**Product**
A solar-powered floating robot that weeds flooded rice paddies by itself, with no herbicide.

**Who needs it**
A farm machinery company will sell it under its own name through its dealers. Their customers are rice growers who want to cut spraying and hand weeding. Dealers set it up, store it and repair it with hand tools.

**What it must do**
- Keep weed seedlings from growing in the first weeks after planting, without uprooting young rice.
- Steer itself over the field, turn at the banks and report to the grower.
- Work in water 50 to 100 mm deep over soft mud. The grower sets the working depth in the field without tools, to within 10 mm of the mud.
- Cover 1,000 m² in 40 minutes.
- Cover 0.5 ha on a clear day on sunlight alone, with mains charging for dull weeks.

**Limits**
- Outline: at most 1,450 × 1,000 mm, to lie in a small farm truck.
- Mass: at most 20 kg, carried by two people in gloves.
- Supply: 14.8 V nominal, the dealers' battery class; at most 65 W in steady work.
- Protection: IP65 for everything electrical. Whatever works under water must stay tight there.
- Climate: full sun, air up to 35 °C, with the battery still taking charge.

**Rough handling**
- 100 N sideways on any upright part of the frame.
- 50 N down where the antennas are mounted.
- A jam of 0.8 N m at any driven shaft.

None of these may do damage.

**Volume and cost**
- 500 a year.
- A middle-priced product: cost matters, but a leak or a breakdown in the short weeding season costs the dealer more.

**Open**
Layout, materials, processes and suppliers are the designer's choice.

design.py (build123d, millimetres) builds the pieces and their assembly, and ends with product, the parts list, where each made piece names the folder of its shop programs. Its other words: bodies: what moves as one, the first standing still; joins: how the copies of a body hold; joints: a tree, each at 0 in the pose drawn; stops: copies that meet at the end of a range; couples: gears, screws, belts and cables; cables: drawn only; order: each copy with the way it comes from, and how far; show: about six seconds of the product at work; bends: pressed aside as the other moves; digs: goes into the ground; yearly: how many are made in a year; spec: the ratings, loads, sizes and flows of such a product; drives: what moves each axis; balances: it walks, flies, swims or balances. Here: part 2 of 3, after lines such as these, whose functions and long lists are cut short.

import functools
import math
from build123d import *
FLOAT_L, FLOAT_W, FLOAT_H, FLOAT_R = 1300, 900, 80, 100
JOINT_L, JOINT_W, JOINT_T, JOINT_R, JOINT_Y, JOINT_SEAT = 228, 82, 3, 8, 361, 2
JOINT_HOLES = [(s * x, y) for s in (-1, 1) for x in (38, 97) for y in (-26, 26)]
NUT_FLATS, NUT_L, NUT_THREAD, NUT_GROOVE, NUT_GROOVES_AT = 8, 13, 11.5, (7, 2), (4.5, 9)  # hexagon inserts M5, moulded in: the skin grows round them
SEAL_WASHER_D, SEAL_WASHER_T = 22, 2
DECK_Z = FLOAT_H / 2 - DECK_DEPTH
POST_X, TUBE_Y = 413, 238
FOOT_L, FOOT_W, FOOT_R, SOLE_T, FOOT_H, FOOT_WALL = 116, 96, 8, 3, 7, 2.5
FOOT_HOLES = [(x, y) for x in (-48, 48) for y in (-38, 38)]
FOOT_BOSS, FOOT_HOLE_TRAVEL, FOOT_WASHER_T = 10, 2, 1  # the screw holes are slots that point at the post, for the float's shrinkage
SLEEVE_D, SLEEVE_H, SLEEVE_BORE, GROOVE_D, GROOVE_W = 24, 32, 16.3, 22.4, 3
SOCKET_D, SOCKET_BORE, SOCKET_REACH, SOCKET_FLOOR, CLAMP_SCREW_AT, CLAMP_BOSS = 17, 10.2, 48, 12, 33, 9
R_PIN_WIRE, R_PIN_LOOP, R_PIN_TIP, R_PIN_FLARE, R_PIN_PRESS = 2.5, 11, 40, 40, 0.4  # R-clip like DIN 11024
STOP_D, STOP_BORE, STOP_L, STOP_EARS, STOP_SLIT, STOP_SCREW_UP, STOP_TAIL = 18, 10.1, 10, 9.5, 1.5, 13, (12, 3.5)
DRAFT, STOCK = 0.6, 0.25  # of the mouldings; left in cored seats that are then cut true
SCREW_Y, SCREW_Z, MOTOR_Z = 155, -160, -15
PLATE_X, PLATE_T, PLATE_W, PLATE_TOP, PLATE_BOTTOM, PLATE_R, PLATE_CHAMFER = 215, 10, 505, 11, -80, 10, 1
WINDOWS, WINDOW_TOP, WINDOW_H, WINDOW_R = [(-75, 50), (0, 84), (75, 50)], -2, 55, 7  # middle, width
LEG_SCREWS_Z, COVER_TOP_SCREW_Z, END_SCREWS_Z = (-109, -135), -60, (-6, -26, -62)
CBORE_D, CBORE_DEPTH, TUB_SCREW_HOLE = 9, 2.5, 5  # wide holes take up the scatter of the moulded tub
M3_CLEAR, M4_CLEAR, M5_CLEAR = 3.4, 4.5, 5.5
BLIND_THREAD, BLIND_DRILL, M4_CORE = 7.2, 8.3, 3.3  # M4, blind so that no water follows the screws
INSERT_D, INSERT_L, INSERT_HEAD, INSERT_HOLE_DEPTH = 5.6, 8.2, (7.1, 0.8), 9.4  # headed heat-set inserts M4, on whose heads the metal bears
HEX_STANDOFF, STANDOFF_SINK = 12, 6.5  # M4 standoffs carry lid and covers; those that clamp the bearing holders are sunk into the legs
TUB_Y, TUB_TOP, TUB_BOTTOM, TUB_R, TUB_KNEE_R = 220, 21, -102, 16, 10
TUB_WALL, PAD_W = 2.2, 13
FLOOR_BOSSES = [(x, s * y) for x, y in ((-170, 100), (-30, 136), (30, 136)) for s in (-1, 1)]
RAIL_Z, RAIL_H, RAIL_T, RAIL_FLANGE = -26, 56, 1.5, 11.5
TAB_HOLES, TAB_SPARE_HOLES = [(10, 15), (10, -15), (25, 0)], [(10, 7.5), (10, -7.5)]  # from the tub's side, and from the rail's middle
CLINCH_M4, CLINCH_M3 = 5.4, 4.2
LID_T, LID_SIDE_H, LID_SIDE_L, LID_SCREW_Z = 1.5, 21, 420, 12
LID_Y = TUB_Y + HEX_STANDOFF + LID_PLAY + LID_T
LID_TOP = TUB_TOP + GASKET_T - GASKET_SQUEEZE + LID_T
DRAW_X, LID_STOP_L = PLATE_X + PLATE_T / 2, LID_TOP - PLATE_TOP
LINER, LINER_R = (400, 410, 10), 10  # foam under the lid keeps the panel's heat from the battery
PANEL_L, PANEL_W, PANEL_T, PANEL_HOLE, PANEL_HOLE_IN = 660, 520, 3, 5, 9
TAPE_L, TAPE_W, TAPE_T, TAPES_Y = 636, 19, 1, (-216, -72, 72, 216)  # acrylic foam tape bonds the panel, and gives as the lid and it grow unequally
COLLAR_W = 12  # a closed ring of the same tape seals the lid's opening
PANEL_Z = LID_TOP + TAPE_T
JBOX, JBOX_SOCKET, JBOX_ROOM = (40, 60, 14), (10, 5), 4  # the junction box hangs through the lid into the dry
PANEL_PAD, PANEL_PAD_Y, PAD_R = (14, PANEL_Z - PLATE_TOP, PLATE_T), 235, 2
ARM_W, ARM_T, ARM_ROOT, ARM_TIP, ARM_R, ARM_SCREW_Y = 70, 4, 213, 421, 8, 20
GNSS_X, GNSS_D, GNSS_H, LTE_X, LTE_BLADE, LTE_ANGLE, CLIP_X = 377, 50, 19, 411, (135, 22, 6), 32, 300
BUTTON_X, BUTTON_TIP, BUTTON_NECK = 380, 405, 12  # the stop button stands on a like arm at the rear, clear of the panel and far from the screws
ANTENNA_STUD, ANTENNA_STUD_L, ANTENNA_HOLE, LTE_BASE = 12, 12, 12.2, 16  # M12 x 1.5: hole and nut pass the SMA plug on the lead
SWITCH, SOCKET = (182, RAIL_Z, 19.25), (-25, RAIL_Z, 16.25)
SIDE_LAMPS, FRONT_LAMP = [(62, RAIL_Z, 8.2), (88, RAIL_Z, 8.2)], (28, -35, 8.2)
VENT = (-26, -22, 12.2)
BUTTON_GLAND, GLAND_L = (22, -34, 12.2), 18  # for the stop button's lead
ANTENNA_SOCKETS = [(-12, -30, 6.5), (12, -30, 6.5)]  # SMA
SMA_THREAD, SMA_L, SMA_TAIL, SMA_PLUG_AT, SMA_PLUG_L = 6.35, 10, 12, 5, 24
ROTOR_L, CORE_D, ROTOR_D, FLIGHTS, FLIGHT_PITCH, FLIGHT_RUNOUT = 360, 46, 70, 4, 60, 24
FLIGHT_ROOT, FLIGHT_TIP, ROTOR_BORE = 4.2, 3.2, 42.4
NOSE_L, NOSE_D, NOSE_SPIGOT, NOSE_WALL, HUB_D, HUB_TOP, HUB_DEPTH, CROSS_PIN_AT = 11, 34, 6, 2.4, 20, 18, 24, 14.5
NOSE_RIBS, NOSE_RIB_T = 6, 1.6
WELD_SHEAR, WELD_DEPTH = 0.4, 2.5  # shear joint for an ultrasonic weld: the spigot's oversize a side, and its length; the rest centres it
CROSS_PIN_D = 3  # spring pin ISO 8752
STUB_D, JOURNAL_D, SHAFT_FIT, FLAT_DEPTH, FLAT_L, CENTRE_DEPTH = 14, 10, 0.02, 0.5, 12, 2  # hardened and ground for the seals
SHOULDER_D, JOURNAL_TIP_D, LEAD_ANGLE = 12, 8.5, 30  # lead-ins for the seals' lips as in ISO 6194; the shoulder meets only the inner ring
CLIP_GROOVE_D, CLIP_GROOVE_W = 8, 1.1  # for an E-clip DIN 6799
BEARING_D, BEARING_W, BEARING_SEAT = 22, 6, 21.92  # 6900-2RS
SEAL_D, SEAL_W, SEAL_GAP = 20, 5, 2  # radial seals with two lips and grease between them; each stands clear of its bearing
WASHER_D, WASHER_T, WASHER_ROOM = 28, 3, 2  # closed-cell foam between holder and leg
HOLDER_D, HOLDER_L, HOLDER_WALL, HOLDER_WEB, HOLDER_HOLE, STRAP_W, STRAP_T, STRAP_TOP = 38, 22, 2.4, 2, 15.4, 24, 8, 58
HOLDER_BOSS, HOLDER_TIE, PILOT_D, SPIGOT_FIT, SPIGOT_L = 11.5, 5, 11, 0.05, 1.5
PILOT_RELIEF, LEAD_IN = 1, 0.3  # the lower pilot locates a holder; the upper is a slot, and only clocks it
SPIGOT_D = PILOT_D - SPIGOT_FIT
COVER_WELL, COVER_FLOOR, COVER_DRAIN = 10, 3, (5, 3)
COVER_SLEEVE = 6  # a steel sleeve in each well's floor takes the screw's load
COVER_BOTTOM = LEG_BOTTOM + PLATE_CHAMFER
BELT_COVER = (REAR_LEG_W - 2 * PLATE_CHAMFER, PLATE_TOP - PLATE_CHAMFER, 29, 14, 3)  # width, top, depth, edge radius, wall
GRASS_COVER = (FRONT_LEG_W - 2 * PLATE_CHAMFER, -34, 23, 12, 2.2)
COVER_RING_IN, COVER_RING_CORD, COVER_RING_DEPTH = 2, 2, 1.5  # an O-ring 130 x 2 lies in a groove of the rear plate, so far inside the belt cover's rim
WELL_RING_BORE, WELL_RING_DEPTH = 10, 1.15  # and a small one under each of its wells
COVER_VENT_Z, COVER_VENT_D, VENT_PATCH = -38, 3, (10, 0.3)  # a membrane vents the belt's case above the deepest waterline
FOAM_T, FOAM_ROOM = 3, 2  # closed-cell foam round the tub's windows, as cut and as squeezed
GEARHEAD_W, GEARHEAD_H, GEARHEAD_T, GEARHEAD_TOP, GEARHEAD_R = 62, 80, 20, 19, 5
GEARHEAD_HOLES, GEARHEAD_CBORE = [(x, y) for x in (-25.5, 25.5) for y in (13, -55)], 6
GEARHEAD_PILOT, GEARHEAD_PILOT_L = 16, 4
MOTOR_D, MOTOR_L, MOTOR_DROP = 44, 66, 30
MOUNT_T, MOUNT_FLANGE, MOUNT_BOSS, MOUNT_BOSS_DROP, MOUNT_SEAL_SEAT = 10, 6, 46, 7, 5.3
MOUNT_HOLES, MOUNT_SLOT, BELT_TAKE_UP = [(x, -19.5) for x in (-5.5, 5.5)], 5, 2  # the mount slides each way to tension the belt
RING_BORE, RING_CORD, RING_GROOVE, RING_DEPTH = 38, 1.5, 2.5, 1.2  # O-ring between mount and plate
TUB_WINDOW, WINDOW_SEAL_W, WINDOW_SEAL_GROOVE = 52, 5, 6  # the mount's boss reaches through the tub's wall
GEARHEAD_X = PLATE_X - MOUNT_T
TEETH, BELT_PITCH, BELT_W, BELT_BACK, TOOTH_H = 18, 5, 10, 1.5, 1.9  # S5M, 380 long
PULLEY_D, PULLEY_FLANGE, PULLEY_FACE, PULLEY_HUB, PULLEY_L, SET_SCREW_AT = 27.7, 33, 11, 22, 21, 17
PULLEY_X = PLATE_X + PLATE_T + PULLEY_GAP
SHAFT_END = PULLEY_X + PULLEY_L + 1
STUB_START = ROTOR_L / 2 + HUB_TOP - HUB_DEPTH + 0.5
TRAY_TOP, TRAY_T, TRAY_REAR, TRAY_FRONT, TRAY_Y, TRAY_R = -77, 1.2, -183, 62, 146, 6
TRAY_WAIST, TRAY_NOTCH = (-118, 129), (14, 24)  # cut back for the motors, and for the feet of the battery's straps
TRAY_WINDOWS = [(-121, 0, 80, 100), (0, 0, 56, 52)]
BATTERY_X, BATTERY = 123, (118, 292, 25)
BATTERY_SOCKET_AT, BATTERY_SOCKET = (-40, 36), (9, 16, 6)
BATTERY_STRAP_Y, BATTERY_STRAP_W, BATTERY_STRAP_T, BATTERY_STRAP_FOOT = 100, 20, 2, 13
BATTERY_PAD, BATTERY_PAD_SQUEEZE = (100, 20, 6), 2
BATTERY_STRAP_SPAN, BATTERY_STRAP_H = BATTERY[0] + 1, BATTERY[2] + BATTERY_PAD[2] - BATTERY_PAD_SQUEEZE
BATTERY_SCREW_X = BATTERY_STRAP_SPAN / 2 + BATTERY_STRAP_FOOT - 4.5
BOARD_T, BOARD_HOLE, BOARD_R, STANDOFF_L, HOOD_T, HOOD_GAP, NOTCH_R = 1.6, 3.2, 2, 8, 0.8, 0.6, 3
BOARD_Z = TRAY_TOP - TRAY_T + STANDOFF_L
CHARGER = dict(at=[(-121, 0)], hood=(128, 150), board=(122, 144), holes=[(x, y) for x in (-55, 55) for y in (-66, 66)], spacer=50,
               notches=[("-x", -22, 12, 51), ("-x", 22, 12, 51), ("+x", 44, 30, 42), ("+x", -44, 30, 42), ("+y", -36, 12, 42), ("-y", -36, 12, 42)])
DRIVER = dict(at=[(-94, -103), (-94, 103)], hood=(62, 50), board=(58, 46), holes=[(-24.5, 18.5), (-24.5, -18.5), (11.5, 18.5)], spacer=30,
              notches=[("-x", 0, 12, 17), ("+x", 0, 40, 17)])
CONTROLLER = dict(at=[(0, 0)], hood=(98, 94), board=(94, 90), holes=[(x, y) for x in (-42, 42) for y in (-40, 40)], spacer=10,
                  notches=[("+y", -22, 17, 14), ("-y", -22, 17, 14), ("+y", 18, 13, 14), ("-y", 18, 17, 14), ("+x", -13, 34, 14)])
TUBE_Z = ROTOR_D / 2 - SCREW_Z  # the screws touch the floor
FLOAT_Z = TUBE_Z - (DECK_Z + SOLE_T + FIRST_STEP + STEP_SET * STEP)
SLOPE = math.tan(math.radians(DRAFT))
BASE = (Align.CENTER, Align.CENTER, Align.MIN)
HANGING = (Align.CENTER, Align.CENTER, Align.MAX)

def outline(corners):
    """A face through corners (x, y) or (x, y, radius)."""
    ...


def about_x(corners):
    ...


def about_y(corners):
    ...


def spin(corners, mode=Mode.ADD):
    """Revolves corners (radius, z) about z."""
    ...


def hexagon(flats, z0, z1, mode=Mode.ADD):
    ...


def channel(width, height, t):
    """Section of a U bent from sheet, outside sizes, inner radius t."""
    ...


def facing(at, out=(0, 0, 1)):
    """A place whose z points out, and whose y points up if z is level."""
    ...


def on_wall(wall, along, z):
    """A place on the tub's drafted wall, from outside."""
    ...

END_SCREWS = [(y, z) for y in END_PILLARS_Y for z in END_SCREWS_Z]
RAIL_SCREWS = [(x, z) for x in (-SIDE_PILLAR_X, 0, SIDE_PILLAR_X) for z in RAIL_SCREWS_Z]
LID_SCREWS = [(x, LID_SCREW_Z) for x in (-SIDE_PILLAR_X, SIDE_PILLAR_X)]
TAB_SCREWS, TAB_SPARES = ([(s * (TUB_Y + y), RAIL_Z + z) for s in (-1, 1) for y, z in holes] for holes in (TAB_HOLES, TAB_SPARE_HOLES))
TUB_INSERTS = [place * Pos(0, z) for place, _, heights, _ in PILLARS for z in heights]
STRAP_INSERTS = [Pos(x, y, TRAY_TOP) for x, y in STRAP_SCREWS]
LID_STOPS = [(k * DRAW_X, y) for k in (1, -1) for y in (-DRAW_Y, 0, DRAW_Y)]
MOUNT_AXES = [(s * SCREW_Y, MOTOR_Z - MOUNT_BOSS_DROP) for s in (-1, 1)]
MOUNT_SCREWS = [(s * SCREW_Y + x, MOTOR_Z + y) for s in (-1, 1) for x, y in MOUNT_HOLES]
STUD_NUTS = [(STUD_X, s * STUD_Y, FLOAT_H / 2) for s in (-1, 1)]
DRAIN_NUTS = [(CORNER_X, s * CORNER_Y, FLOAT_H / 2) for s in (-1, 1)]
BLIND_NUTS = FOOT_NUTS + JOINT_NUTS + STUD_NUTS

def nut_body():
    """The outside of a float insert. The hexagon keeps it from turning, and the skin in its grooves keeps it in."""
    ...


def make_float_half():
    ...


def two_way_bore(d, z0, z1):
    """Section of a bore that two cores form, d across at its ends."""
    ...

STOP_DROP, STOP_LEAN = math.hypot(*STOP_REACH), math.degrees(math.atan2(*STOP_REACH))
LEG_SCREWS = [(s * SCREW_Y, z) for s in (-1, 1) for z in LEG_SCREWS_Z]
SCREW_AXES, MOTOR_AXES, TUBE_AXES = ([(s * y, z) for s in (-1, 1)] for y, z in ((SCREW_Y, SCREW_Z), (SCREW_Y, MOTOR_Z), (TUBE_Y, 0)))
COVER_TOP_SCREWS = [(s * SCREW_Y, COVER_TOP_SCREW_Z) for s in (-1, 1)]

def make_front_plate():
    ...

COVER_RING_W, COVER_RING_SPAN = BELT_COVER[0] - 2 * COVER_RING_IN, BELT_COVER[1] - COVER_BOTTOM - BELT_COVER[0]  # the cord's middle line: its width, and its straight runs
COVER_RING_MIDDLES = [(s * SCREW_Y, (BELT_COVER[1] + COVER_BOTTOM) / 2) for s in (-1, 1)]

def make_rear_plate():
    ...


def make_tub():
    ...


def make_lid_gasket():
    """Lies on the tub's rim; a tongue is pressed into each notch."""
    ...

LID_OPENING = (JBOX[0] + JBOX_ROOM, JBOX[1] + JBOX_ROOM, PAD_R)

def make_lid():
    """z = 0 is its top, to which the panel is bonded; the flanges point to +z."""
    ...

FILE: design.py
COLLAR = (LID_OPENING[0] + 2 * COLLAR_W, LID_OPENING[1] + 2 * COLLAR_W, PAD_R + COLLAR_W)


def make_panel_collar():
    with BuildPart() as collar:
        with BuildSketch():
            RectangleRounded(*COLLAR)
            RectangleRounded(*LID_OPENING, mode=Mode.SUBTRACT)
        extrude(amount=TAPE_T)
    return collar.part


def make_lid_liner():
    with BuildPart() as liner:
        with BuildSketch():
            RectangleRounded(*LINER[:2], LINER_R)
            RectangleRounded(*LID_OPENING, mode=Mode.SUBTRACT)
        extrude(amount=LINER[2])
    return liner.part


def make_panel_pad():
    with BuildPart() as pad:
        with BuildSketch():
            RectangleRounded(*PANEL_PAD[:2], PAD_R)
        extrude(amount=PANEL_PAD[2])
    return pad.part


def end_arm(tip, places, hole):
    """Reaches out from under an end plate's top edge; the places of its holes lie along it."""
    with BuildPart() as arm:
        with BuildSketch():
            add(outline(about_x([(ARM_ROOT, ARM_W / 2, 2), (tip, ARM_W / 2, ARM_R)])))
            with Locations([(x, 0) for x in places]):
                Circle(hole / 2, mode=Mode.SUBTRACT)
            with Locations([(DRAW_X, s * ARM_SCREW_Y) for s in (-1, 0, 1)]):
                Circle(M4_CLEAR / 2, mode=Mode.SUBTRACT)
        extrude(amount=ARM_T)
    return arm.part


def make_antenna_arm():
    return end_arm(ARM_TIP, (GNSS_X, LTE_X), ANTENNA_HOLE)


def make_button_arm():
    return end_arm(BUTTON_TIP, (BUTTON_X,), SOCKET[2])


# ================================================================ screws and their drives
@functools.cache
def rotor_body(hand):
    """Core and flights as a solid, along z. hand: 1 right, -1 left."""
    end, core, tip = ROTOR_L / 2, CORE_D / 2, ROTOR_D / 2
    blade = Pos(0, 0, -end) * outline(about_x([(core - 1, FLIGHT_ROOT / 2), (tip + 1, FLIGHT_TIP / 2)]))
    with BuildPart() as crest:
        spin([(0, 1 - end), (core - 0.5, 1 - end), (tip, 1 + FLIGHT_RUNOUT - end), (tip, end - FLIGHT_RUNOUT - 1), (core - 0.5, end - 1), (0, end - 1)])
    with BuildPart() as flight:
        add(Solid.extrude_linear_with_rotation(blade, (0, 0, -end), (0, 0, ROTOR_L), hand * 360 * ROTOR_L / (FLIGHTS * FLIGHT_PITCH)))
        add(crest.part, rotation=(0, 0, 45), mode=Mode.INTERSECT)
    with BuildPart() as body:
        Cylinder(core, ROTOR_L, rotation=(0, 0, 45))
        with PolarLocations(0, FLIGHTS):
            add(flight.part)
    return body.part


def rotor(hand):
    with BuildPart() as hollow:
        add(rotor_body(hand))
        spin(two_way_bore(ROTOR_BORE, -ROTOR_L / 2, ROTOR_L / 2), Mode.SUBTRACT)
    return hollow.part


def make_right_rotor():
    return rotor(1)


def make_left_rotor():
    return rotor(-1)


def nose_moulding():
    """Closes the rotor's end, which lies at z = 0; the blind bore keeps it watertight."""
    spigot, floor, web = ROTOR_BORE / 2, HUB_TOP - HUB_DEPTH, NOSE_L - NOSE_WALL
    core, melt = STUB_D / 2 - STOCK, spigot + WELD_SHEAR
    with BuildPart() as ribs:
        with BuildSketch(Plane.XY.offset(web + 0.5)), PolarLocations(CORE_D / 4 + 3, NOSE_RIBS, 30):
            Rectangle(CORE_D / 2 - 4, NOSE_RIB_T)
        extrude(amount=-NOSE_L - NOSE_SPIGOT, taper=DRAFT)
        spin([(HUB_D / 2 - 1.5, 2 - NOSE_SPIGOT), (spigot - 1, 2 - NOSE_SPIGOT), (spigot - 1, 2.5), (NOSE_D / 2 - 0.5, web + 0.5), (HUB_D / 2 - 1.5, web + 0.5)], Mode.INTERSECT)
    with BuildPart() as nose:
        spin([(0, floor - NOSE_WALL), (HUB_D / 2 - 0.8, floor - NOSE_WALL, 1.5), (HUB_D / 2 - 0.5, web), (NOSE_D / 2 - 1.5, web), (spigot - 2, 2.5), (spigot - 1.9, -NOSE_SPIGOT),
              (spigot - 0.3, -NOSE_SPIGOT), (spigot - 0.08, -WELD_DEPTH - WELD_SHEAR), (melt - SLOPE * WELD_DEPTH, -WELD_DEPTH), (melt, 0),
              (CORE_D / 2, 0), (CORE_D / 2 - 0.1, 2, 3), (NOSE_D / 2, NOSE_L, 1.5), (HUB_D / 2, NOSE_L), (HUB_D / 2 - 0.1, HUB_TOP),
              (STUB_D / 2 + 0.5, HUB_TOP), (core, HUB_TOP - 0.5 - STOCK), (core - SLOPE * HUB_DEPTH, floor), (0, floor)])
        add(ribs.part)
    return nose.part


def make_rotor_nose():
    with BuildPart() as nose:
        add(nose_moulding())
        with Locations((0, 0, HUB_TOP)):
            Hole(STUB_D / 2, depth=HUB_DEPTH)
        with Locations((0, 0, CROSS_PIN_AT)):
            Cylinder(CROSS_PIN_D / 2, 2 * HUB_D, rotation=(90, 0, 0), mode=Mode.SUBTRACT)
    return nose.part


STUB_PIN_AT = ROTOR_L / 2 + CROSS_PIN_AT - STUB_START
DRIVE_STUB = (PLATE_X - BEARING_W - STUB_START, SHAFT_END - STUB_START, SHOULDER_D)  # shoulder, length, and the diameter of the shoulder's face
IDLE_STUB = (HUB_DEPTH - 0.5, PLATE_X - 0.5 - STUB_START, STUB_D - 0.6)  # slides in its bearing as the rotor warms; ends short of the leg, so that a screw swings out when its holders are undone
CLIP_GROOVE_AT = DRIVE_STUB[0] + BEARING_W


def lead_length(track, tip):
    return (track - tip) / 2 / math.tan(math.radians(LEAD_ANGLE))


def stub_profile(shoulder, length, face):
    big, small = STUB_D - SHAFT_FIT, JOURNAL_D - SHAFT_FIT
    return [(0, 0), (big / 2 - 0.5, 0), (big / 2, 0.5), (big / 2, shoulder - lead_length(big, face)), (face / 2, shoulder),
            (small / 2, shoulder), (small / 2, length - lead_length(small, JOURNAL_TIP_D)), (JOURNAL_TIP_D / 2, length),
            (CENTRE_DEPTH * math.tan(math.radians(30)), length), (0, length - CENTRE_DEPTH)]


def stub(shoulder, length, face):
    with BuildPart() as shaft:
        spin(stub_profile(shoulder, length, face))
        with Locations((0, 0, STUB_PIN_AT)):
            Cylinder(CROSS_PIN_D / 2, 2 * STUB_D, rotation=(90, 0, 0), mode=Mode.SUBTRACT)
    return shaft.part


def make_idle_stub():
    return stub(*IDLE_STUB)


def make_drive_stub():
    """Its shoulder and an E-clip take the screw's thrust, each one way."""
    with BuildPart() as shaft:
        add(stub(*DRIVE_STUB))
        with BuildSketch(Plane.XY.offset(CLIP_GROOVE_AT)):
            Circle(STUB_D / 2)
            Circle(CLIP_GROOVE_D / 2, mode=Mode.SUBTRACT)
        extrude(amount=CLIP_GROOVE_W, mode=Mode.SUBTRACT)
        with Locations((0, JOURNAL_D / 2 - FLAT_DEPTH, DRIVE_STUB[1])):
            Box(JOURNAL_D, 2, FLAT_L, align=(Align.CENTER, Align.MIN, Align.MAX), mode=Mode.SUBTRACT)
    return shaft.part


def foam_ring(bore, outside, thickness):
    with BuildPart() as ring:
        with BuildSketch():
            Circle(outside / 2)
            Circle(bore / 2, mode=Mode.SUBTRACT)
        extrude(amount=thickness)
    return ring.part


def make_holder_washer():
    return foam_ring(BEARING_D, WASHER_D, WASHER_T)


def make_window_seal():
    return foam_ring(TUB_WINDOW, TUB_WINDOW + 2 * WINDOW_SEAL_W, FOAM_T)


HOLDER_SCREWS = [(0, z - SCREW_Z) for z in LEG_SCREWS_Z]
HOLDER_WEB_Z = BEARING_W + SEAL_GAP + SEAL_W


HOLDER_INSERTS = [Location((x, y, -SPIGOT_L), (180, 0, 0)) for x, y in HOLDER_SCREWS]


def insert_room():
    """What a moulded-in insert and the pin that shuts its far end leave free."""
    head, height = INSERT_HEAD
    with BuildPart() as room:
        spin([(0, -SPIGOT_L - STRAP_T), (M4_CLEAR / 2, -SPIGOT_L - STRAP_T), (M4_CLEAR / 2, -INSERT_L), (INSERT_D / 2, -INSERT_L), (INSERT_D / 2, -height), (head / 2, -height), (head / 2, 0), (0, 0)])
    return room.part


def holder_moulding():
    """z = 0 lies against the leg. The skirt at its far end keeps gravel from the seal."""
    rim, seat, web = HOLDER_D / 2, BEARING_D / 2, HOLDER_WEB_Z
    seal = SEAL_D / 2 - STOCK
    with BuildPart() as holder:
        with BuildSketch(), Locations((0, STRAP_TOP / 2)):
            RectangleRounded(STRAP_W, STRAP_TOP, 5)
        extrude(amount=STRAP_T, taper=2)
        with BuildSketch(), Locations((0, STRAP_TOP / 2)):
            RectangleRounded(STRAP_W - 2 * HOLDER_WALL, STRAP_TOP - 2 * HOLDER_WALL, 5 - HOLDER_WALL)
        extrude(amount=STRAP_T - HOLDER_WALL, taper=2, mode=Mode.SUBTRACT)
        Cylinder(rim - 1, STRAP_T, align=BASE, mode=Mode.SUBTRACT)
        spin([(rim - HOLDER_WALL, 0), (rim, 0), (rim - 0.4, HOLDER_L), (rim - HOLDER_WALL + 0.2, HOLDER_L), (rim - HOLDER_WALL, web + HOLDER_WEB), (HOLDER_HOLE / 2, web + HOLDER_WEB),
              (HOLDER_HOLE / 2, web), (seal - 0.1, web), (seal, BEARING_W), (seat - STOCK - 0.1, BEARING_W), (seat - STOCK, WASHER_ROOM + 0.3 + STOCK), (seat + 0.3, WASHER_ROOM),
              (WASHER_D / 2 - 0.3, WASHER_ROOM), (WASHER_D / 2 - 0.15, web), (rim - HOLDER_WALL - 0.2, web)])
        with Locations([(x, y, -SPIGOT_L) for x, y in HOLDER_SCREWS]):
            Cone(HOLDER_BOSS / 2 - 0.1, HOLDER_BOSS / 2, SPIGOT_L + STRAP_T - 1, align=BASE)
        with BuildSketch(Plane.XY.offset(STRAP_T - 1)), Locations((0, rim)):  # ties the lower boss to the rim
            Rectangle(HOLDER_TIE, HOLDER_WALL)
        extrude(amount=1 - STRAP_T, taper=DRAFT)
        with Locations(HOLDER_INSERTS):
            add(insert_room(), mode=Mode.SUBTRACT)
    return holder.part


def make_bearing_holder():
    """Seats and spigots are cut in one set-up, with the inserts already in, so that the shaft runs true in the plate's seal."""
    with BuildPart() as holder:
        add(holder_moulding())
        with Locations(Rot(180, 0, 0)):
            CounterBoreHole(SEAL_D / 2, BEARING_SEAT / 2, BEARING_W, depth=HOLDER_WEB_Z)
        with BuildSketch(), Locations(HOLDER_SCREWS):
            Circle(HOLDER_BOSS)
            Circle(SPIGOT_D / 2, mode=Mode.SUBTRACT)
        extrude(amount=-SPIGOT_L, mode=Mode.SUBTRACT)
        chamfer([face.outer_wire().edge() for face in holder.faces().filter_by(Plane.XY).group_by(Axis.Z)[0]], LEAD_IN)
    return holder.part


# each well: its height on the leg, and how far its standoff stands out from the plate
LEG_WELLS = [(z, HEX_STANDOFF - STANDOFF_SINK) for z in LEG_SCREWS_Z]
BELT_WELLS = LEG_WELLS + [(COVER_TOP_SCREW_Z, HEX_STANDOFF - WELL_RING_DEPTH)]


def cover_plan(width, top, d=0.0):
    """Outline of a cover, d inside its rim; its origin lies on the screw's axis."""
    with BuildSketch() as plan:
        with Locations((0, (top + COVER_BOTTOM) / 2 - SCREW_Z)):
            SlotOverall(top - COVER_BOTTOM - 2 * d, width - 2 * d, rotation=90)
    return plan.sketch


def standoff_rooms(wells):
    return [Pos(0, z - SCREW_Z) * Solid.make_cone(CBORE_D / 2 + 0.1, CBORE_D / 2 - 0.1, seat) for z, seat in wells]


def leg_cover(width, top, depth, edge, wall, wells):
    """A rounded shell whose rim lies on the leg. The floor of each well is screwed to a standoff."""
    with BuildPart() as room:
        extrude(cover_plan(width, top, wall), amount=depth - wall, taper=1)
        fillet(room.edges().group_by(Axis.Z)[-1], edge - wall)
        with Locations([(0, z - SCREW_Z) for z, _ in wells]):
            Cone(COVER_WELL / 2 + 1.7, COVER_WELL / 2 + 2.2, depth, align=BASE, mode=Mode.SUBTRACT)
    with BuildPart() as cover:
        extrude(cover_plan(width, top), amount=depth, taper=1)
        fillet(cover.edges().group_by(Axis.Z)[-1], edge)
        add([room.part] + standoff_rooms(wells), mode=Mode.SUBTRACT)
        with Locations([(0, z - SCREW_Z, seat + COVER_FLOOR) for z, seat in wells]):
            Cylinder(COVER_SLEEVE / 2, COVER_FLOOR, align=HANGING, mode=Mode.SUBTRACT)
            Cone(COVER_WELL / 2, COVER_WELL / 2 + 0.5, depth, align=BASE, mode=Mode.SUBTRACT)
    return cover.part


COVER_VENT = Pos(0, COVER_VENT_Z - SCREW_Z, BELT_COVER[2] - BELT_COVER[4])  # on the inside


def make_belt_cover():
    """It works under water: rim and wells lie on O-rings, and it breathes through a membrane."""
    with BuildPart() as cover:
        add(leg_cover(*BELT_COVER, BELT_WELLS))
        with Locations(COVER_VENT):
            Hole(COVER_VENT_D / 2)
    return cover.part


def cover_drain():
    return Pos(0, COVER_BOTTOM - SCREW_Z) * Box(COVER_DRAIN[0], 3 * GRASS_COVER[4], COVER_DRAIN[1], align=BASE, mode=Mode.PRIVATE)


def make_grass_cover():
    drain = cover_drain()
    with BuildPart() as cover:
        add(leg_cover(*GRASS_COVER, LEG_WELLS))
        add(drain, mode=Mode.SUBTRACT)
    return cover.part


def gearhead_face():
    with BuildSketch() as face:
        with Locations((0, GEARHEAD_TOP - GEARHEAD_H / 2)):
            RectangleRounded(GEARHEAD_W, GEARHEAD_H, GEARHEAD_R)
    return face.face()


def make_motor_mount():
    """z = 0 lies against the gearhead. One bore centres the gearhead and its seal; the boss is clamped to the rear plate, which takes the motor's heat"""
    with BuildPart() as mount:
        extrude(gearhead_face(), amount=MOUNT_FLANGE)
        with Locations((0, -MOUNT_BOSS_DROP)):
            Cylinder(MOUNT_BOSS / 2, MOUNT_T, align=BASE)
        with Locations((0, 0, MOUNT_T)):
            CounterBoreHole(GEARHEAD_PILOT / 2, SEAL_D / 2, MOUNT_SEAL_SEAT)
            CounterSinkHole(SEAL_D / 2, SEAL_D / 2 + LEAD_IN, depth=1, counter_sink_angle=90)
            with Locations(MOUNT_HOLES):
                CounterBoreHole(M4_CORE / 2, 2, BLIND_THREAD, depth=BLIND_DRILL)
        with Locations(GEARHEAD_HOLES):
            Hole(2)  # M4
    return mount.part


# ================================================================ equipment
BOXES = (CHARGER, DRIVER, CONTROLLER)


def mounts(box):
    return [(cx + x, cy + y) for cx, cy in box["at"] for x, y in box["holes"]]


STANDOFFS = [p for box in BOXES for p in mounts(box)]


def make_equipment_plate():
    notch_l, notch_w = TRAY_NOTCH
    with BuildPart() as tray:
        with BuildSketch():
            add(outline(about_x([(TRAY_REAR, TRAY_WAIST[1], TRAY_R), (TRAY_WAIST[0], TRAY_WAIST[1], TRAY_R), (TRAY_WAIST[0], TRAY_Y, TRAY_R), (TRAY_FRONT, TRAY_Y, TRAY_R)])))
            for x, y, length, width in TRAY_WINDOWS + [(TRAY_FRONT, s * BATTERY_STRAP_Y, 2 * notch_l, notch_w) for s in (-1, 1)]:
                with Locations((x, y)):
                    RectangleRounded(length, width, NOTCH_R, mode=Mode.SUBTRACT)
            for places, d in ((STANDOFFS, CLINCH_M3), (FLOOR_BOSSES, 4.8)):
                with Locations(places):
                    Circle(d / 2, mode=Mode.SUBTRACT)
        extrude(amount=TRAY_T)
    return tray.part


def make_battery_strap():
    t, span, height = BATTERY_STRAP_T, BATTERY_STRAP_SPAN / 2, BATTERY_STRAP_H
    tip = span + BATTERY_STRAP_FOOT
    section = outline(about_y([(span, height, t), (span, 0, 2 * t), (tip, 0), (tip, t), (span + t, t, t), (span + t, height + t, 2 * t)]))
    with BuildPart() as strap:
        extrude(Plane.XZ * section, amount=BATTERY_STRAP_W / 2, both=True)
        with GridLocations(2 * BATTERY_SCREW_X, 0, 2, 1):
            Cylinder(TUB_SCREW_HOLE / 2, t, align=BASE, mode=Mode.SUBTRACT)
    return strap.part


def make_battery_pad():
    with BuildPart() as pad:
        with BuildSketch():
            RectangleRounded(*BATTERY_PAD[:2], PAD_R)
        extrude(amount=BATTERY_PAD[2])
    return pad.part


def hood_top(box):
    return BOARD_Z + BOARD_T + box["spacer"] + HOOD_T


def hood_height(box):
    return hood_top(box) - TRAY_TOP - HOOD_GAP


def hood(box):
    """A folded cover, drawn on its back: z = 0 is its top, and its y runs the other way once it is turned over."""
    (length, width), height = box["hood"], hood_height(box)
    with BuildPart() as cover:
        Box(length - 4 * HOOD_T, width - 4 * HOOD_T, HOOD_T, align=BASE)
        extrude(Plane.YZ * channel(width, height, HOOD_T), amount=length / 2 - 3 * HOOD_T, both=True)
        extrude(Plane.XZ * channel(length, height, HOOD_T), amount=width / 2 - 3 * HOOD_T, both=True)
        for side, along, wide, high in box["notches"]:
            s = 1 if side[0] == "+" else -1
            at, out = ((s * length / 2, -along), (s, 0, 0)) if side[1] == "x" else ((along, -s * width / 2), (0, s, 0))
            with BuildSketch(Plane(facing((*at, height), out))):
                RectangleRounded(wide, 2 * high, NOTCH_R)
            extrude(amount=2 * HOOD_T, both=True, mode=Mode.SUBTRACT)
        with Locations([(x, -y) for x, y in box["holes"]]):
            Cylinder(M3_CLEAR / 2, HOOD_T, align=BASE, mode=Mode.SUBTRACT)
    return cover.part


def board(box):
    with BuildPart() as bare:
        with BuildSketch():
            RectangleRounded(*box["board"], BOARD_R)
            with Locations(box["holes"]):
                Circle(BOARD_HOLE / 2, mode=Mode.SUBTRACT)
        extrude(amount=BOARD_T)
    return bare.part


def make_charger_hood():
    return hood(CHARGER)


def make_driver_hood():
    return hood(DRIVER)


def make_controller_hood():
    return hood(CONTROLLER)


def make_charger_board():
    return board(CHARGER)


def make_driver_board():
    return board(DRIVER)


def make_controller_board():
    return board(CONTROLLER)


# ================================================================ bought parts
def shank(d, length):
    return [(0, -length), (0.39 * d, -length), (d / 2, 0.12 * d - length), (d / 2, 0)]


@functools.cache
def make_cap_screw(d, length):
    """ISO 4762"""
    head, key = {3: (5.5, 2.5), 4: (7, 3), 5: (8.5, 4)}[d]
    with BuildPart() as screw:
        spin(shank(d, length) + [(head / 2, 0), (head / 2, 0.9 * d), (head / 2 - 0.1 * d, d), (0, d)])
        hexagon(key, 0.45 * d, d, Mode.SUBTRACT)
    return screw.part


@functools.cache
def make_button_screw(d, length, flange=0):
    """ISO 7380"""
    head, key = {3: (5.7, 2), 4: (7.6, 2.5), 5: (9.5, 3)}[d]
    with BuildPart() as screw:
        spin(shank(d, length) + [(head / 2, 0), (head / 2, 0.1 * d), (0.34 * head, 0.55 * d, 0.4 * d), (0, 0.55 * d)])
        if flange:
            Cylinder(flange / 2, 0.15 * d, align=BASE)
        hexagon(key, 0.22 * d, d, Mode.SUBTRACT)
    return screw.part


def make_tapping_screw(d=4.2, length=9.5):
    with BuildPart() as screw:
        spin([(0, -length), (0.1 * d, -length), (d / 2, 0.8 * d - length), (d / 2, 0), (4, 0), (4, 1.8), (2.6, 3.5), (0, 3.5)])
        with Locations((0, 0, 1.8)), PolarLocations(0, 2, angular_range=180):
            Box(4, 0.9, 2, align=BASE, mode=Mode.SUBTRACT)
    return screw.part


def make_wing_screw(d=5, length=12):
    """DIN 316"""
    with BuildPart() as screw:
        spin(shank(d, length) + [(5, 0), (4, 6.5, 1), (0, 6.5)])
        extrude(Plane.XZ * outline(about_y([(4, 1), (13, 8, 3), (10, 14, 2.5), (3, 5.5)])), amount=1, both=True)
    return screw.part


def make_set_screw(d=4, length=6):
    """ISO 4026"""
    with BuildPart() as screw:
        spin(shank(d, length) + [(0, 0)])
        hexagon(d / 2, -d / 2, 0, Mode.SUBTRACT)
    return screw.part


@functools.cache
def make_nut(d, flats, height, collar=0):
    with BuildPart() as nut:
        hexagon(flats, 0, height)
        if collar:
            Cylinder(0.47 * flats, height + collar, align=BASE)
        Cylinder(d / 2, height + collar, align=BASE, mode=Mode.SUBTRACT)
    return nut.part


@functools.cache
def make_ring(bore, outside, height, below=0):
    """A washer, sleeve or bearing ring that stands on z = -below."""
    with BuildPart() as ring:
        spin([(bore / 2, -below), (outside / 2, -below), (outside / 2, height - below), (bore / 2, height - below)])
    return ring.part


def make_spring_pin(d, length):
    """ISO 8752, 3.4 across before it is driven in."""
    r, bore = d / 2 + 0.04, 0.3 * d
    with BuildPart() as pin:
        spin([(bore, 0), (r - 0.2, 0), (r, 0.6), (r, length - 0.6), (r - 0.2, length), (bore, length)])
        Box(d, 0.2, length, align=(Align.MIN, Align.CENTER, Align.MIN), mode=Mode.SUBTRACT)
    return pin.part


def make_e_clip():
    """DIN 6799"""
    with BuildPart() as clip:
        with BuildSketch():
            Circle(CLIP_GROOVE_D)
            Circle(CLIP_GROOVE_D / 2, mode=Mode.SUBTRACT)
            Rectangle(CLIP_GROOVE_D, 0.86 * CLIP_GROOVE_D, align=(Align.MIN, Align.CENTER), mode=Mode.SUBTRACT)
        extrude(amount=1)
    return clip.part


def make_o_ring(bore):
    with BuildPart() as ring:
        Torus((bore + RING_CORD) / 2, RING_CORD / 2)
    return ring.part


def make_cover_ring():
    """As it lies in its groove."""
    with BuildSketch() as line:
        SlotCenterToCenter(COVER_RING_SPAN, COVER_RING_W, rotation=90)
    with BuildPart() as ring:
        with BuildSketch(Plane.XZ), Locations((COVER_RING_W / 2, 0)):
            Circle(COVER_RING_CORD / 2)
        sweep(path=line.wire())
    return ring.part


def make_cover_sleeve():
    """Rolled from strip, 6.2 across before it is pressed in."""
    with BuildPart() as sleeve:
        add(make_ring(M4_CLEAR, COVER_SLEEVE + 0.08, COVER_FLOOR))
        Box(COVER_SLEEVE, 0.4, COVER_FLOOR, align=(Align.MIN, Align.CENTER, Align.MIN), mode=Mode.SUBTRACT)
    return sleeve.part


def make_vent_patch():
    with BuildPart() as patch:
        Cylinder(VENT_PATCH[0] / 2, VENT_PATCH[1], align=HANGING)
    return patch.part


def make_panel_tape():
    with BuildPart() as tape:
        Box(TAPE_L, TAPE_W, TAPE_T, align=BASE)
    return tape.part


def make_outer_ring():
    """With the balls, and the seals, which lie below its faces."""
    with BuildPart() as ring:
        spin([(7, 0.3), (9.2, 0.3), (9.2, 0), (BEARING_D / 2 - 0.3, 0), (BEARING_D / 2, 0.3), (BEARING_D / 2, BEARING_W - 0.3), (BEARING_D / 2 - 0.3, BEARING_W),
              (9.2, BEARING_W), (9.2, BEARING_W - 0.3), (7, BEARING_W - 0.3)])
    return ring.part


@functools.cache
def make_clinch_nut(d, neck, body, height):
    with BuildPart() as nut:
        spin([(d / 2, -0.9), (neck / 2, -0.9), (neck / 2, 0), (body / 2, 0), (body / 2, height), (d / 2, height)])
    return nut.part

def make_float_insert(thread):
    with BuildPart() as insert:
        add(nut_body())
        Hole(2.5, depth=thread)  # M5
    return insert.part


@functools.cache
def make_headed_insert():
    head, height = INSERT_HEAD
    with BuildPart() as insert:
        spin([(2, -INSERT_L), (INSERT_D / 2, -INSERT_L), (INSERT_D / 2, -height), (head / 2, -height), (head / 2, 0), (2, 0)])
    return insert.part


@functools.cache
def make_hex_spacer(d, flats, length, stud):
    with BuildPart() as spacer:
        hexagon(flats, 0, length)
        spin([(0, 0), (0.6 * flats, 0), (0.6 * flats, length - 0.12 * flats), (0.48 * flats, length), (0, length)], Mode.INTERSECT)
        spin(shank(d, stud) + [(0, 0)])
        with Locations((0, 0, length)):
            Hole(d / 2, depth=min(length - 2, 2.5 * d))
    return spacer.part


@functools.cache
def make_lip_seal(shaft):
    """Its open side, +z, faces the water. Both lips and the rubber skin are drawn into what they press on."""
    lip, skin = shaft / 2 - 0.15, SEAL_D / 2 + 0.1
    with BuildPart() as seal:
        spin([(skin, 0), (skin, SEAL_W), (skin - 1, SEAL_W), (skin - 1, 1), (lip + 1.5, 1), (lip + 1.5, SEAL_W - 0.5), (lip, SEAL_W - 0.5), (lip, SEAL_W - 1.5), (lip + 0.8, 2), (lip, 0.8), (lip, 0.2), (lip + 0.7, 0)])
    return seal.part


def make_r_pin():
    """The straight leg lies along y; the sprung leg snaps into the clamp's groove."""
    hump, wrap, flare = (GROOVE_D + R_PIN_WIRE) / 2, 32, math.radians(R_PIN_FLARE)
    with BuildLine() as path:
        seat = CenterArc((-R_PIN_PRESS, 0), hump, wrap, -2 * wrap)
        lead = JernArc(seat @ 0, -(seat % 0), 5, -wrap - R_PIN_FLARE)
        PolarLine(lead @ 1, 2 * R_PIN_LOOP, direction=lead % 1)
        throat = JernArc(seat @ 1, seat % 1, 5, wrap + R_PIN_FLARE)
        spread = R_PIN_LOOP * (1 + math.cos(flare)) - (throat @ 1).X
        flank = PolarLine(throat @ 1, spread / math.sin(flare), direction=throat % 1)
        loop = JernArc(flank @ 1, flank % 1, R_PIN_LOOP, -180 - R_PIN_FLARE)
        Line(loop @ 1, (0, R_PIN_TIP))
    with BuildPart() as pin:
        with BuildSketch(Plane.XZ.offset(-R_PIN_TIP)):
            Circle(R_PIN_WIRE / 2)
        sweep(path=path.wire())
    return pin.part


GEARHEAD_SEAT = GEARHEAD_T - GEARHEAD_CBORE


def make_gearhead():
    with BuildPart() as case:
        extrude(gearhead_face(), amount=-GEARHEAD_T)
        chamfer(case.faces().sort_by(Axis.Z)[0].outer_wire().edges(), 0.8)
        Cylinder((GEARHEAD_PILOT - SHAFT_FIT) / 2, GEARHEAD_PILOT_L, align=BASE)
        chamfer(case.edges().sort_by(Axis.Z)[-1], 0.5)
        with Locations([Location((x, y, -GEARHEAD_T), (180, 0, 0)) for x, y in GEARHEAD_HOLES]):
            CounterBoreHole(M4_CLEAR / 2, 3.8, GEARHEAD_CBORE)
        Cylinder(JOURNAL_D / 2 + 0.05, 30, mode=Mode.SUBTRACT)
    return case.part


def make_motor():
    with BuildPart() as motor:
        with BuildSketch():
            RectangleRounded(MOTOR_D, MOTOR_D, 6)
        extrude(amount=-3)
        spin([(0, 0), (MOTOR_D / 2 - 0.1, 0), (MOTOR_D / 2 - 0.1, 8 - MOTOR_L), (MOTOR_D / 2 - 0.8, 8 - MOTOR_L), (MOTOR_D / 2 - 0.8, -MOTOR_L, 2), (0, -MOTOR_L)])
    return motor.part


def make_gearhead_shaft():
    length, r = SHAFT_END - GEARHEAD_X, (JOURNAL_D - SHAFT_FIT) / 2
    with BuildPart() as shaft:
        spin([(0, -14.9), (r, -14.9), (r, length - 0.5), (r - 0.5, length), (0, length)])
        with Locations((0, JOURNAL_D / 2 - FLAT_DEPTH, length)):
            Box(JOURNAL_D, 2, FLAT_L, align=(Align.CENTER, Align.MIN, Align.MAX), mode=Mode.SUBTRACT)
    return shaft.part


def make_pulley(flanged):
    """The motor's has no flanges, so that the belt slips over it."""
    with BuildPart() as pulley:
        with BuildSketch():
            Circle(PULLEY_D / 2)
            with PolarLocations(PULLEY_D / 2 - 0.3, TEETH):
                Circle(TOOTH_H - 0.3, mode=Mode.SUBTRACT)
        extrude(amount=PULLEY_FACE + 2)
        if flanged:
            with Locations((0, 0, 0), (0, 0, PULLEY_FACE + 1)):
                Cylinder(PULLEY_FLANGE / 2, 1, align=BASE)
        Cylinder(PULLEY_HUB / 2, PULLEY_L, align=BASE)
        Cylinder(JOURNAL_D / 2, PULLEY_L, align=BASE, mode=Mode.SUBTRACT)
        with Locations(facing((0, 0, SET_SCREW_AT), (0, 1, 0))):
            Cylinder(2, PULLEY_HUB, align=BASE, mode=Mode.SUBTRACT)
    return pulley.part


def make_belt():
    """Its teeth are drawn on the straight runs only"""
    span = MOTOR_Z - SCREW_Z
    with BuildPart() as belt:
        with BuildSketch(), Locations((0, span / 2)):
            SlotCenterToCenter(span, PULLEY_D + 2 * BELT_BACK, rotation=90)
            SlotCenterToCenter(span, PULLEY_D, rotation=90, mode=Mode.SUBTRACT)
            with GridLocations(PULLEY_D - 0.8, BELT_PITCH, 2, span // BELT_PITCH - 3):
                Circle(TOOTH_H - 0.4)
        extrude(amount=BELT_W)
    return belt.part


def make_solar_panel():
    with BuildPart() as panel:
        with BuildSketch():
            RectangleRounded(PANEL_L, PANEL_W, 3)
            with GridLocations(PANEL_L - 2 * PANEL_HOLE_IN, PANEL_W - 2 * PANEL_HOLE_IN, 2, 2):
                Circle(PANEL_HOLE / 2, mode=Mode.SUBTRACT)
        extrude(amount=PANEL_T)
        Box(*JBOX, align=HANGING)
        Cylinder(JBOX_SOCKET[0] / 2, JBOX[2] + JBOX_SOCKET[1], align=HANGING)
    return panel.part


def make_battery():
    with BuildPart() as pack:
        Box(*BATTERY, align=BASE)
        fillet(pack.edges(), 3)
        with Locations((*BATTERY_SOCKET_AT, BATTERY[2])):
            Box(*BATTERY_SOCKET, align=BASE)
    return pack.part


STUD_PROFILE = [(0, -ANTENNA_STUD_L), (ANTENNA_STUD / 2, -ANTENNA_STUD_L), (ANTENNA_STUD / 2, 0)]


def make_gnss_antenna():
    r = GNSS_D / 2
    with BuildPart() as antenna:
        spin(STUD_PROFILE + [(r - 1, 0), (r - 1, 6), (r, 6), (r, GNSS_H - 8, 3), (r - 6, GNSS_H, 4), (0, GNSS_H)])
    return antenna.part


def make_lte_antenna():
    length, width, thick = LTE_BLADE
    with BuildPart() as antenna:
        spin(STUD_PROFILE + [(LTE_BASE / 2, 0), (LTE_BASE / 2, 3), (6, 4), (6, 9), (0, 9)])
        with Locations((0, 0, 10)):
            Cylinder(6.5, 14, rotation=(90, 0, 0))
        with BuildPart(mode=Mode.PRIVATE) as blade:
            extrude(outline(about_x([(0, 5), (25, width / 2, 20), (length, width / 2, 6)])), amount=thick / 2, both=True)
            fillet(blade.edges().filter_by(Plane.XY), 2)
        with Locations(Location((0, 0, 10), (0, -LTE_ANGLE, 0))):
            add(blade.part)
    return antenna.part


def make_cable_clip():
    with BuildPart() as clip:
        Box(14, 14, 1.5, align=BASE)
        Box(8, 7, 7, align=BASE)
        with Locations((0, 0, 4)):
            Cylinder(1.5, 8, rotation=(0, 90, 0), mode=Mode.SUBTRACT)
    return clip.part


def make_power_switch():
    with BuildPart() as switch:
        spin([(0, -26), (8.5, -26), (8.5, -13), (9.5, -13), (9.5, 0), (11, 0), (11, 2.5, 1), (7.5, 2.5), (7.5, 5, 2), (0, 5)])
        with Locations((-3.5, 0, -26), (3.5, 0, -26)):
            Box(0.8, 4.8, 7, align=HANGING)
    return switch.part


SOCKET_COLLAR = 3


def make_charge_socket():
    with BuildPart() as socket:
        spin([(0, -20), (6, -20), (6, -12), (8, -12), (8, 0), (12.5, 0), (12.5, SOCKET_COLLAR), (10, SOCKET_COLLAR), (10, 14), (7, 14), (7, 4), (0, 4)])
        with Locations((-3, 0, 4), (3, 0, 4)):
            Cylinder(1, 8, align=BASE)
    return socket.part


def make_socket_cap():
    with BuildPart() as cap:
        spin([(10, 0), (16, 0), (16, 16, 3), (0, 16), (0, 12), (10, 12)])
        with PolarLocations(17, 12):
            Cylinder(1.8, 16, align=BASE, mode=Mode.SUBTRACT)
    return cap.part


def make_lamp():
    with BuildPart() as lamp:
        spin([(0, -12), (3, -12), (3, -10), (4, -10), (4, 0), (5, 0), (4.6, 1.5), (3, 1.5), (3, 4, 2), (0, 4)])
    return lamp.part


def make_antenna_socket():
    """SMA bulkhead jack; its flange and seal lie inside the wall."""
    with BuildPart() as socket:
        spin([(0, -SMA_TAIL), (1.5, -SMA_TAIL), (1.5, -TUB_WALL), (SMA_THREAD / 2, -TUB_WALL), (SMA_THREAD / 2, SMA_L), (0, SMA_L)])
        hexagon(11, -TUB_WALL - 2.5, -TUB_WALL)
    return socket.part


def make_antenna_plug():
    with BuildPart() as plug:
        hexagon(8, 0, 8)
        spin([(0, 8), (3, 8), (2.2, SMA_PLUG_L), (0, SMA_PLUG_L)])
        Cylinder(SMA_THREAD / 2, SMA_L - SMA_PLUG_AT, align=BASE, mode=Mode.SUBTRACT)
    return plug.part


def make_vent():
    with BuildPart() as vent:
        spin([(3, -8), (6, -8), (6, 3), (8, 3), (8, 7.5, 2), (0, 7.5), (0, 4), (3, 4)])
        hexagon(17, 0, 3)
    return vent.part


def make_lead_gland():
    with BuildPart() as gland:
        hexagon(15, 0, 5)
        spin([(0, -8), (6, -8), (6, 5), (7, 5), (7, GLAND_L - 3), (5, GLAND_L), (0, GLAND_L)])
        Cylinder(1.7, 3 * GLAND_L, mode=Mode.SUBTRACT)
    return gland.part


def make_stop_button():
    """Its sealed housing stands on the arm; the lead leaves through the neck."""
    with BuildPart() as button:
        spin([(0, -BUTTON_NECK), (8, -BUTTON_NECK), (8, 0), (22, 0), (22, 22, 2), (13, 22), (13, 29), (20, 29), (20, 37, 3), (14, 42, 3), (0, 42)])
    return button.part


# ================================================================ where the copies lie
UNIT, RAFT = Pos(0, 0, TUBE_Z), Pos(0, 0, FLOAT_Z)
HALVES = [RAFT, RAFT * Rot(0, 0, 180)]
SIDES = (-1, 1)  # right, left
CORNERS = [(k, s) for k in (1, -1) for s in SIDES]  # front right, front left, rear right, rear left
FRONT, REAR = (UNIT * facing((k * PLATE_X, 0, 0), (k, 0, 0)) for k in (1, -1))
OVER = Rot(180, 0, 0)


def on_end(k, y, z, x=PLATE_X):
    return UNIT * facing((k * x, y, z), (k, 0, 0))


def on_side(s, x, z, y=TUB_Y):
    return UNIT * facing((x, s * y, z), (0, s, 0))


def lifted(places, z):
    return [place * Pos(0, 0, z) for place in places]


def through_wall(places):
    return [place * Pos(0, 0, -TUB_WALL) * OVER for place in places]


FACE = PLATE_X + PLATE_T
at = {"Float half": HALVES}
at["Float insert"] = [h * Pos(*p) for h in HALVES for p in BLIND_NUTS]
at["Drain nut"] = [h * Pos(*p) for h in HALVES for p in DRAIN_NUTS]
at["Seal washer"] = at["Drain nut"]
at["Drain screw"], at["Vent screw"] = (lifted(at["Drain nut"][k::2], SEAL_WASHER_T - 0.4) for k in (0, 1))
at["Joint plate"] = [RAFT * Pos(0, s * JOINT_Y, FLOAT_H / 2 - JOINT_SEAT) for s in SIDES]
at["Joint screw"] = [p * Pos(x, y, JOINT_T) for p in at["Joint plate"] for x, y in JOINT_HOLES]
at["Stud nut"] = [h * Pos(*p) for h in HALVES for p in STUD_NUTS] + lifted(at["Joint plate"], JOINT_T)
at["Shell stud"] = lifted(at["Stud nut"], 6)
at["Stud nut"] += [p * OVER for p in at["Joint plate"]]
at["Foot sole"] = [RAFT * Pos(k * POST_X, s * TUBE_Y, DECK_Z) for k, s in CORNERS]
at["Post"] = at["Post foot"] = lifted(at["Foot sole"], SOLE_T)
at["Foot washer"] = [p * Pos(x, y, FOOT_H) for p in at["Post foot"] for x, y in FOOT_HOLES]
at["Foot screw"] = lifted(at["Foot washer"], FOOT_WASHER_T)
at["Height clamp"] = [UNIT * Pos(k * POST_X, s * TUBE_Y, 0) * Rot(0, 0, 90 - 90 * k) for k, s in CORNERS]
at["R-pin"] = [p * Rot(90 + 90 * k * s, 0, 0) for p, (k, s) in zip(at["Height clamp"], CORNERS)]
at["Clamp screw"] = [p * Pos(-CLAMP_SCREW_AT, 0, (SOCKET_D + 1) / 2) for p in at["Height clamp"]]
at["Clamp nut"] = [p * Pos(-CLAMP_SCREW_AT, 0, -(SOCKET_D + 1) / 2) * OVER for p in at["Height clamp"]]
at["Hanger tube"] = [UNIT * Pos(0, s * TUBE_Y, 0) for s in SIDES]
at["Tube stop"] = [on_end(k, s * TUBE_Y, 0, FACE) * Rot(0, 0, k * s * STOP_LEAN) for k, s in CORNERS]
at["Pinch screw"], at["Pinch nut"] = ([p * facing((side * k * s * (STOP_EARS / 2 - 0.03), STOP_SCREW_UP, STOP_L / 2), (side * k * s, 0, 0)) for p, (k, s) in zip(at["Tube stop"], CORNERS)] for side in (1, -1))
at["Stop screw"] = [p * Pos(0, -STOP_DROP, STOP_TAIL[1]) for p in at["Tube stop"]]
at["Tab screw"] = [on_end(k, s * (TUB_Y + y), RAIL_Z + z, FACE) for k, s in CORNERS for y, z in TAB_HOLES[:-1]]
at["Rail nut"] = [on_end(k, y, z, PLATE_X - RAIL_T) * OVER for y, z in TAB_SCREWS for k in (1, -1)]
at["Side rail"] = [UNIT * Pos(0, s * TUB_Y, RAIL_Z) * Rot(-90 * s, 0, 0) for s in SIDES]
at["Rail screw"] = [on_side(s, x, z, TUB_Y + RAIL_T) for s in SIDES for x, z in RAIL_SCREWS]
at["Tub insert"] = [UNIT * place for place in TUB_INSERTS + STRAP_INSERTS]
at["Plate screw"] = [on_end(k, y, z, FACE - CBORE_DEPTH) for k in (-1, 1) for y, z in END_SCREWS]
at["Lid standoff"] = [on_side(s, x, z) for s in SIDES for x, z in LID_SCREWS]
at["Lid screw"] = lifted(at["Lid standoff"], LID_Y - TUB_Y)
at["Panel pad"] = [on_end(k, s * PANEL_PAD_Y, PLATE_TOP + PANEL_PAD[1] / 2) for k, s in CORNERS]
ARM = UNIT * Pos(0, 0, WINDOW_TOP - ARM_T)
BUTTON_ARM = ARM * Rot(0, 0, 180)
at["Arm screw"] = [UNIT * Pos(k * DRAW_X, s * ARM_SCREW_Y, PLATE_TOP) for k, s in CORNERS]
at["Arm nut"] = [ARM * Pos(k * DRAW_X, s * ARM_SCREW_Y, 0) * OVER for k, s in CORNERS]
at["Lid stop"] = [UNIT * Pos(x, y, LID_TOP) * OVER for x, y in LID_STOPS]
at["Long draw screw"] = [UNIT * Pos(x, y, PLATE_BOTTOM) * OVER for x, y in LID_STOPS if y]
at["Short draw screw"] = [ARM * Pos(k * DRAW_X, 0, 0) * OVER for k in (1, -1)]
at["Panel tape"] = [UNIT * Pos(0, y, LID_TOP) for y in TAPES_Y]
at["Cable clip"] = [ARM * Pos(CLIP_X, y, 0) * OVER for y, _, _ in ANTENNA_SOCKETS] + [BUTTON_ARM * Pos(CLIP_X, -BUTTON_GLAND[0], 0) * OVER]
at["Lamp"] = [UNIT * on_wall("side", *f[:2]) for f in SIDE_LAMPS] + [UNIT * on_wall("front", *FRONT_LAMP[:2])]
at["Antenna socket"] = at["Antenna nut"] = [UNIT * on_wall("front", *f[:2]) for f in ANTENNA_SOCKETS]
at["Antenna plug"] = lifted(at["Antenna socket"], SMA_PLUG_AT)
at["Vent"], at["Power switch"], at["Charge socket"] = ([UNIT * on_wall(wall, *f[:2])] for wall, f in (("rear", VENT), ("side", SWITCH), ("side", SOCKET)))
at["Socket cap"] = lifted(at["Charge socket"], SOCKET_COLLAR)
at["Lead gland"] = [UNIT * on_wall("rear", *BUTTON_GLAND[:2])]
at["Gland nut"] = through_wall(at["Vent"] + at["Lead gland"]) + [ARM * Pos(x, 0, 0) * OVER for x in (GNSS_X, LTE_X)]
at["Lamp nut"] = through_wall(at["Lamp"])
at["Switch nut"], at["Socket nut"] = through_wall(at["Power switch"]), through_wall(at["Charge socket"]) + [BUTTON_ARM * Pos(BUTTON_X, 0, 0) * OVER]

ROTORS = [on_end(1, s * SCREW_Y, SCREW_Z, 0) for s in SIDES]
at["Rotor nose"] = [on_end(k, s * SCREW_Y, SCREW_Z, ROTOR_L / 2) for k, s in CORNERS]
at["Cross pin"] = [p * facing((0, -HUB_D / 2, CROSS_PIN_AT), (0, 1, 0)) for p in at["Rotor nose"]]
at["Idle stub"], at["Drive stub"] = ([on_end(k, s * SCREW_Y, SCREW_Z, STUB_START) for s in SIDES] for k in (1, -1))
at["E-clip"] = lifted(at["Drive stub"], CLIP_GROOVE_AT + CLIP_GROOVE_W - 1.05)
at["Bearing holder"] = at["Holder washer"] = at["Bearing outer ring"] = at["Bearing inner ring"] = [on_end(k, s * SCREW_Y, SCREW_Z) * Rot(0, 180, 0) for k, s in CORNERS]
at["Idle seal"], at["Drive seal"] = (lifted(at["Bearing holder"][end:end + 2], BEARING_W + SEAL_GAP) for end in (0, 2))
at["Holder insert"] = [p * place for p in at["Bearing holder"] for place in HOLDER_INSERTS]
at["Grass cover"], at["Belt cover"] = ([on_end(k, s * SCREW_Y, SCREW_Z, FACE) for s in SIDES] for k in (1, -1))
at["Vent patch"] = [p * COVER_VENT for p in at["Belt cover"]]
at["Cover O-ring"] = [on_end(-1, y, z, FACE - COVER_RING_DEPTH / 2) for y, z in COVER_RING_MIDDLES]
at["Well O-ring"] = [on_end(-1, y, z, FACE - WELL_RING_DEPTH / 2) for y, z in LEG_SCREWS + COVER_TOP_SCREWS]
at["Leg standoff"] = [on_end(k, y, z, FACE - STANDOFF_SINK) for k in (1, -1) for y, z in LEG_SCREWS] + [on_end(-1, y, z, FACE - WELL_RING_DEPTH) for y, z in COVER_TOP_SCREWS]
at["Cover sleeve"] = [p * Pos(0, z - SCREW_Z, seat) for name, wells in (("Grass cover", LEG_WELLS), ("Belt cover", BELT_WELLS)) for p in at[name] for z, seat in wells]
at["Cover screw"] = lifted(at["Cover sleeve"], COVER_FLOOR)
at["Gearhead"] = at["Gearhead shaft"] = at["Motor mount"] = [on_end(-1, y, z, GEARHEAD_X) for y, z in MOTOR_AXES]
at["Motor"] = [p * Pos(0, -MOTOR_DROP, -GEARHEAD_T) for p in at["Gearhead"]]
at["Motor screw"] = [p * Pos(x, y, -GEARHEAD_SEAT) * OVER for p in at["Gearhead"] for x, y in GEARHEAD_HOLES]
at["Motor seal"] = lifted(at["Motor mount"], MOUNT_T - MOUNT_SEAL_SEAT)
at["Mount screw"] = [on_end(-1, y, z, FACE) for y, z in MOUNT_SCREWS]
at["Mount O-ring"], at["Window seal"] = ([on_end(-1, y, z, PLATE_X + depth) * OVER for y, z in MOUNT_AXES] for depth in (RING_DEPTH / 2, FOAM_ROOM))
at["Plate seal"] = [on_end(-1, y, z, FACE) * OVER for y, z in SCREW_AXES]
at["Pulley"], at["Motor pulley"] = ([on_end(-1, y, z, PULLEY_X) for y, z in axes] for axes in (SCREW_AXES, MOTOR_AXES))
at["Set screw"] = [p * facing((0, JOURNAL_D / 2 - FLAT_DEPTH + 6, SET_SCREW_AT), (0, 1, 0)) for p in at["Pulley"] + at["Motor pulley"]]
at["Belt"] = lifted(at["Pulley"], 1 + (PULLEY_FACE - BELT_W) / 2)

TRAY = UNIT * Pos(0, 0, TRAY_TOP - TRAY_T)
at["Tray screw"] = [TRAY * Pos(x, y, TRAY_T) for x, y in FLOOR_BOSSES]
at["Board standoff"] = [TRAY * Pos(x, y, 0) for x, y in STANDOFFS]
at["Strap screw"] = [UNIT * place * Pos(0, 0, BATTERY_STRAP_T) for place in STRAP_INSERTS]
at["Battery strap"] = [UNIT * Pos(BATTERY_X, s * BATTERY_STRAP_Y, TRAY_TOP) for s in SIDES]
at["Battery pad"] = lifted(at["Battery strap"], BATTERY_STRAP_H - BATTERY_PAD[2])
for name, box in (("Charger", CHARGER), ("Driver", DRIVER), ("Controller", CONTROLLER)):
    at[name + " board"] = [UNIT * Pos(x, y, BOARD_Z) for x, y in box["at"]]
    at[name + " hood"] = [UNIT * Pos(x, y, hood_top(box)) * OVER for x, y in box["at"]]
    at[name + " spacer"] = [UNIT * Pos(x, y, BOARD_Z + BOARD_T) for x, y in mounts(box)]
at["Hood screw"] = [UNIT * Pos(x, y, hood_top(box)) for box in BOXES for x, y in mounts(box)]


def copies(name, piece):
    return [place * piece for place in at[name]]


if __name__ == "__main__":
    assembly = Compound(children=[
        UNIT * make_tub(),  # Tub-1
        FRONT * make_front_plate(),  # Front plate-1
        REAR * make_rear_plate(),  # Rear plate-1
        UNIT * make_lid_gasket(),  # Lid gasket-1
        UNIT * Pos(0, 0, LID_TOP) * OVER * make_lid(),  # Lid-1
        UNIT * Pos(0, 0, LID_TOP - LID_T) * OVER * make_lid_liner(),  # Lid liner-1
        UNIT * Pos(0, 0, LID_TOP) * make_panel_collar(),  # Panel collar-1
        UNIT * Pos(0, 0, PANEL_Z) * make_solar_panel(),  # Solar panel-1
        ARM * make_antenna_arm(),  # Antenna arm-1
        ARM * Pos(GNSS_X, 0, ARM_T) * make_gnss_antenna(),  # GNSS antenna-1
        ARM * Pos(LTE_X, 0, ARM_T) * make_lte_antenna(),  # LTE antenna-1
        BUTTON_ARM * make_button_arm(),  # Button arm-1
        BUTTON_ARM * Pos(BUTTON_X, 0, ARM_T) * make_stop_button(),  # Stop button-1
        ROTORS[0] * make_right_rotor(),  # Right rotor-1
        ROTORS[1] * make_left_rotor(),  # Left rotor-1
        TRAY * make_equipment_plate(),  # Equipment plate-1
        UNIT * Pos(BATTERY_X, 0, TRAY_TOP) * make_battery(),  # Battery-1
        *copies("Float half", make_float_half()),  # Float half
        *copies("Float insert", make_float_insert(NUT_THREAD)),  # Float insert
        *copies("Drain nut", make_float_insert(NUT_L)),  # Drain nut
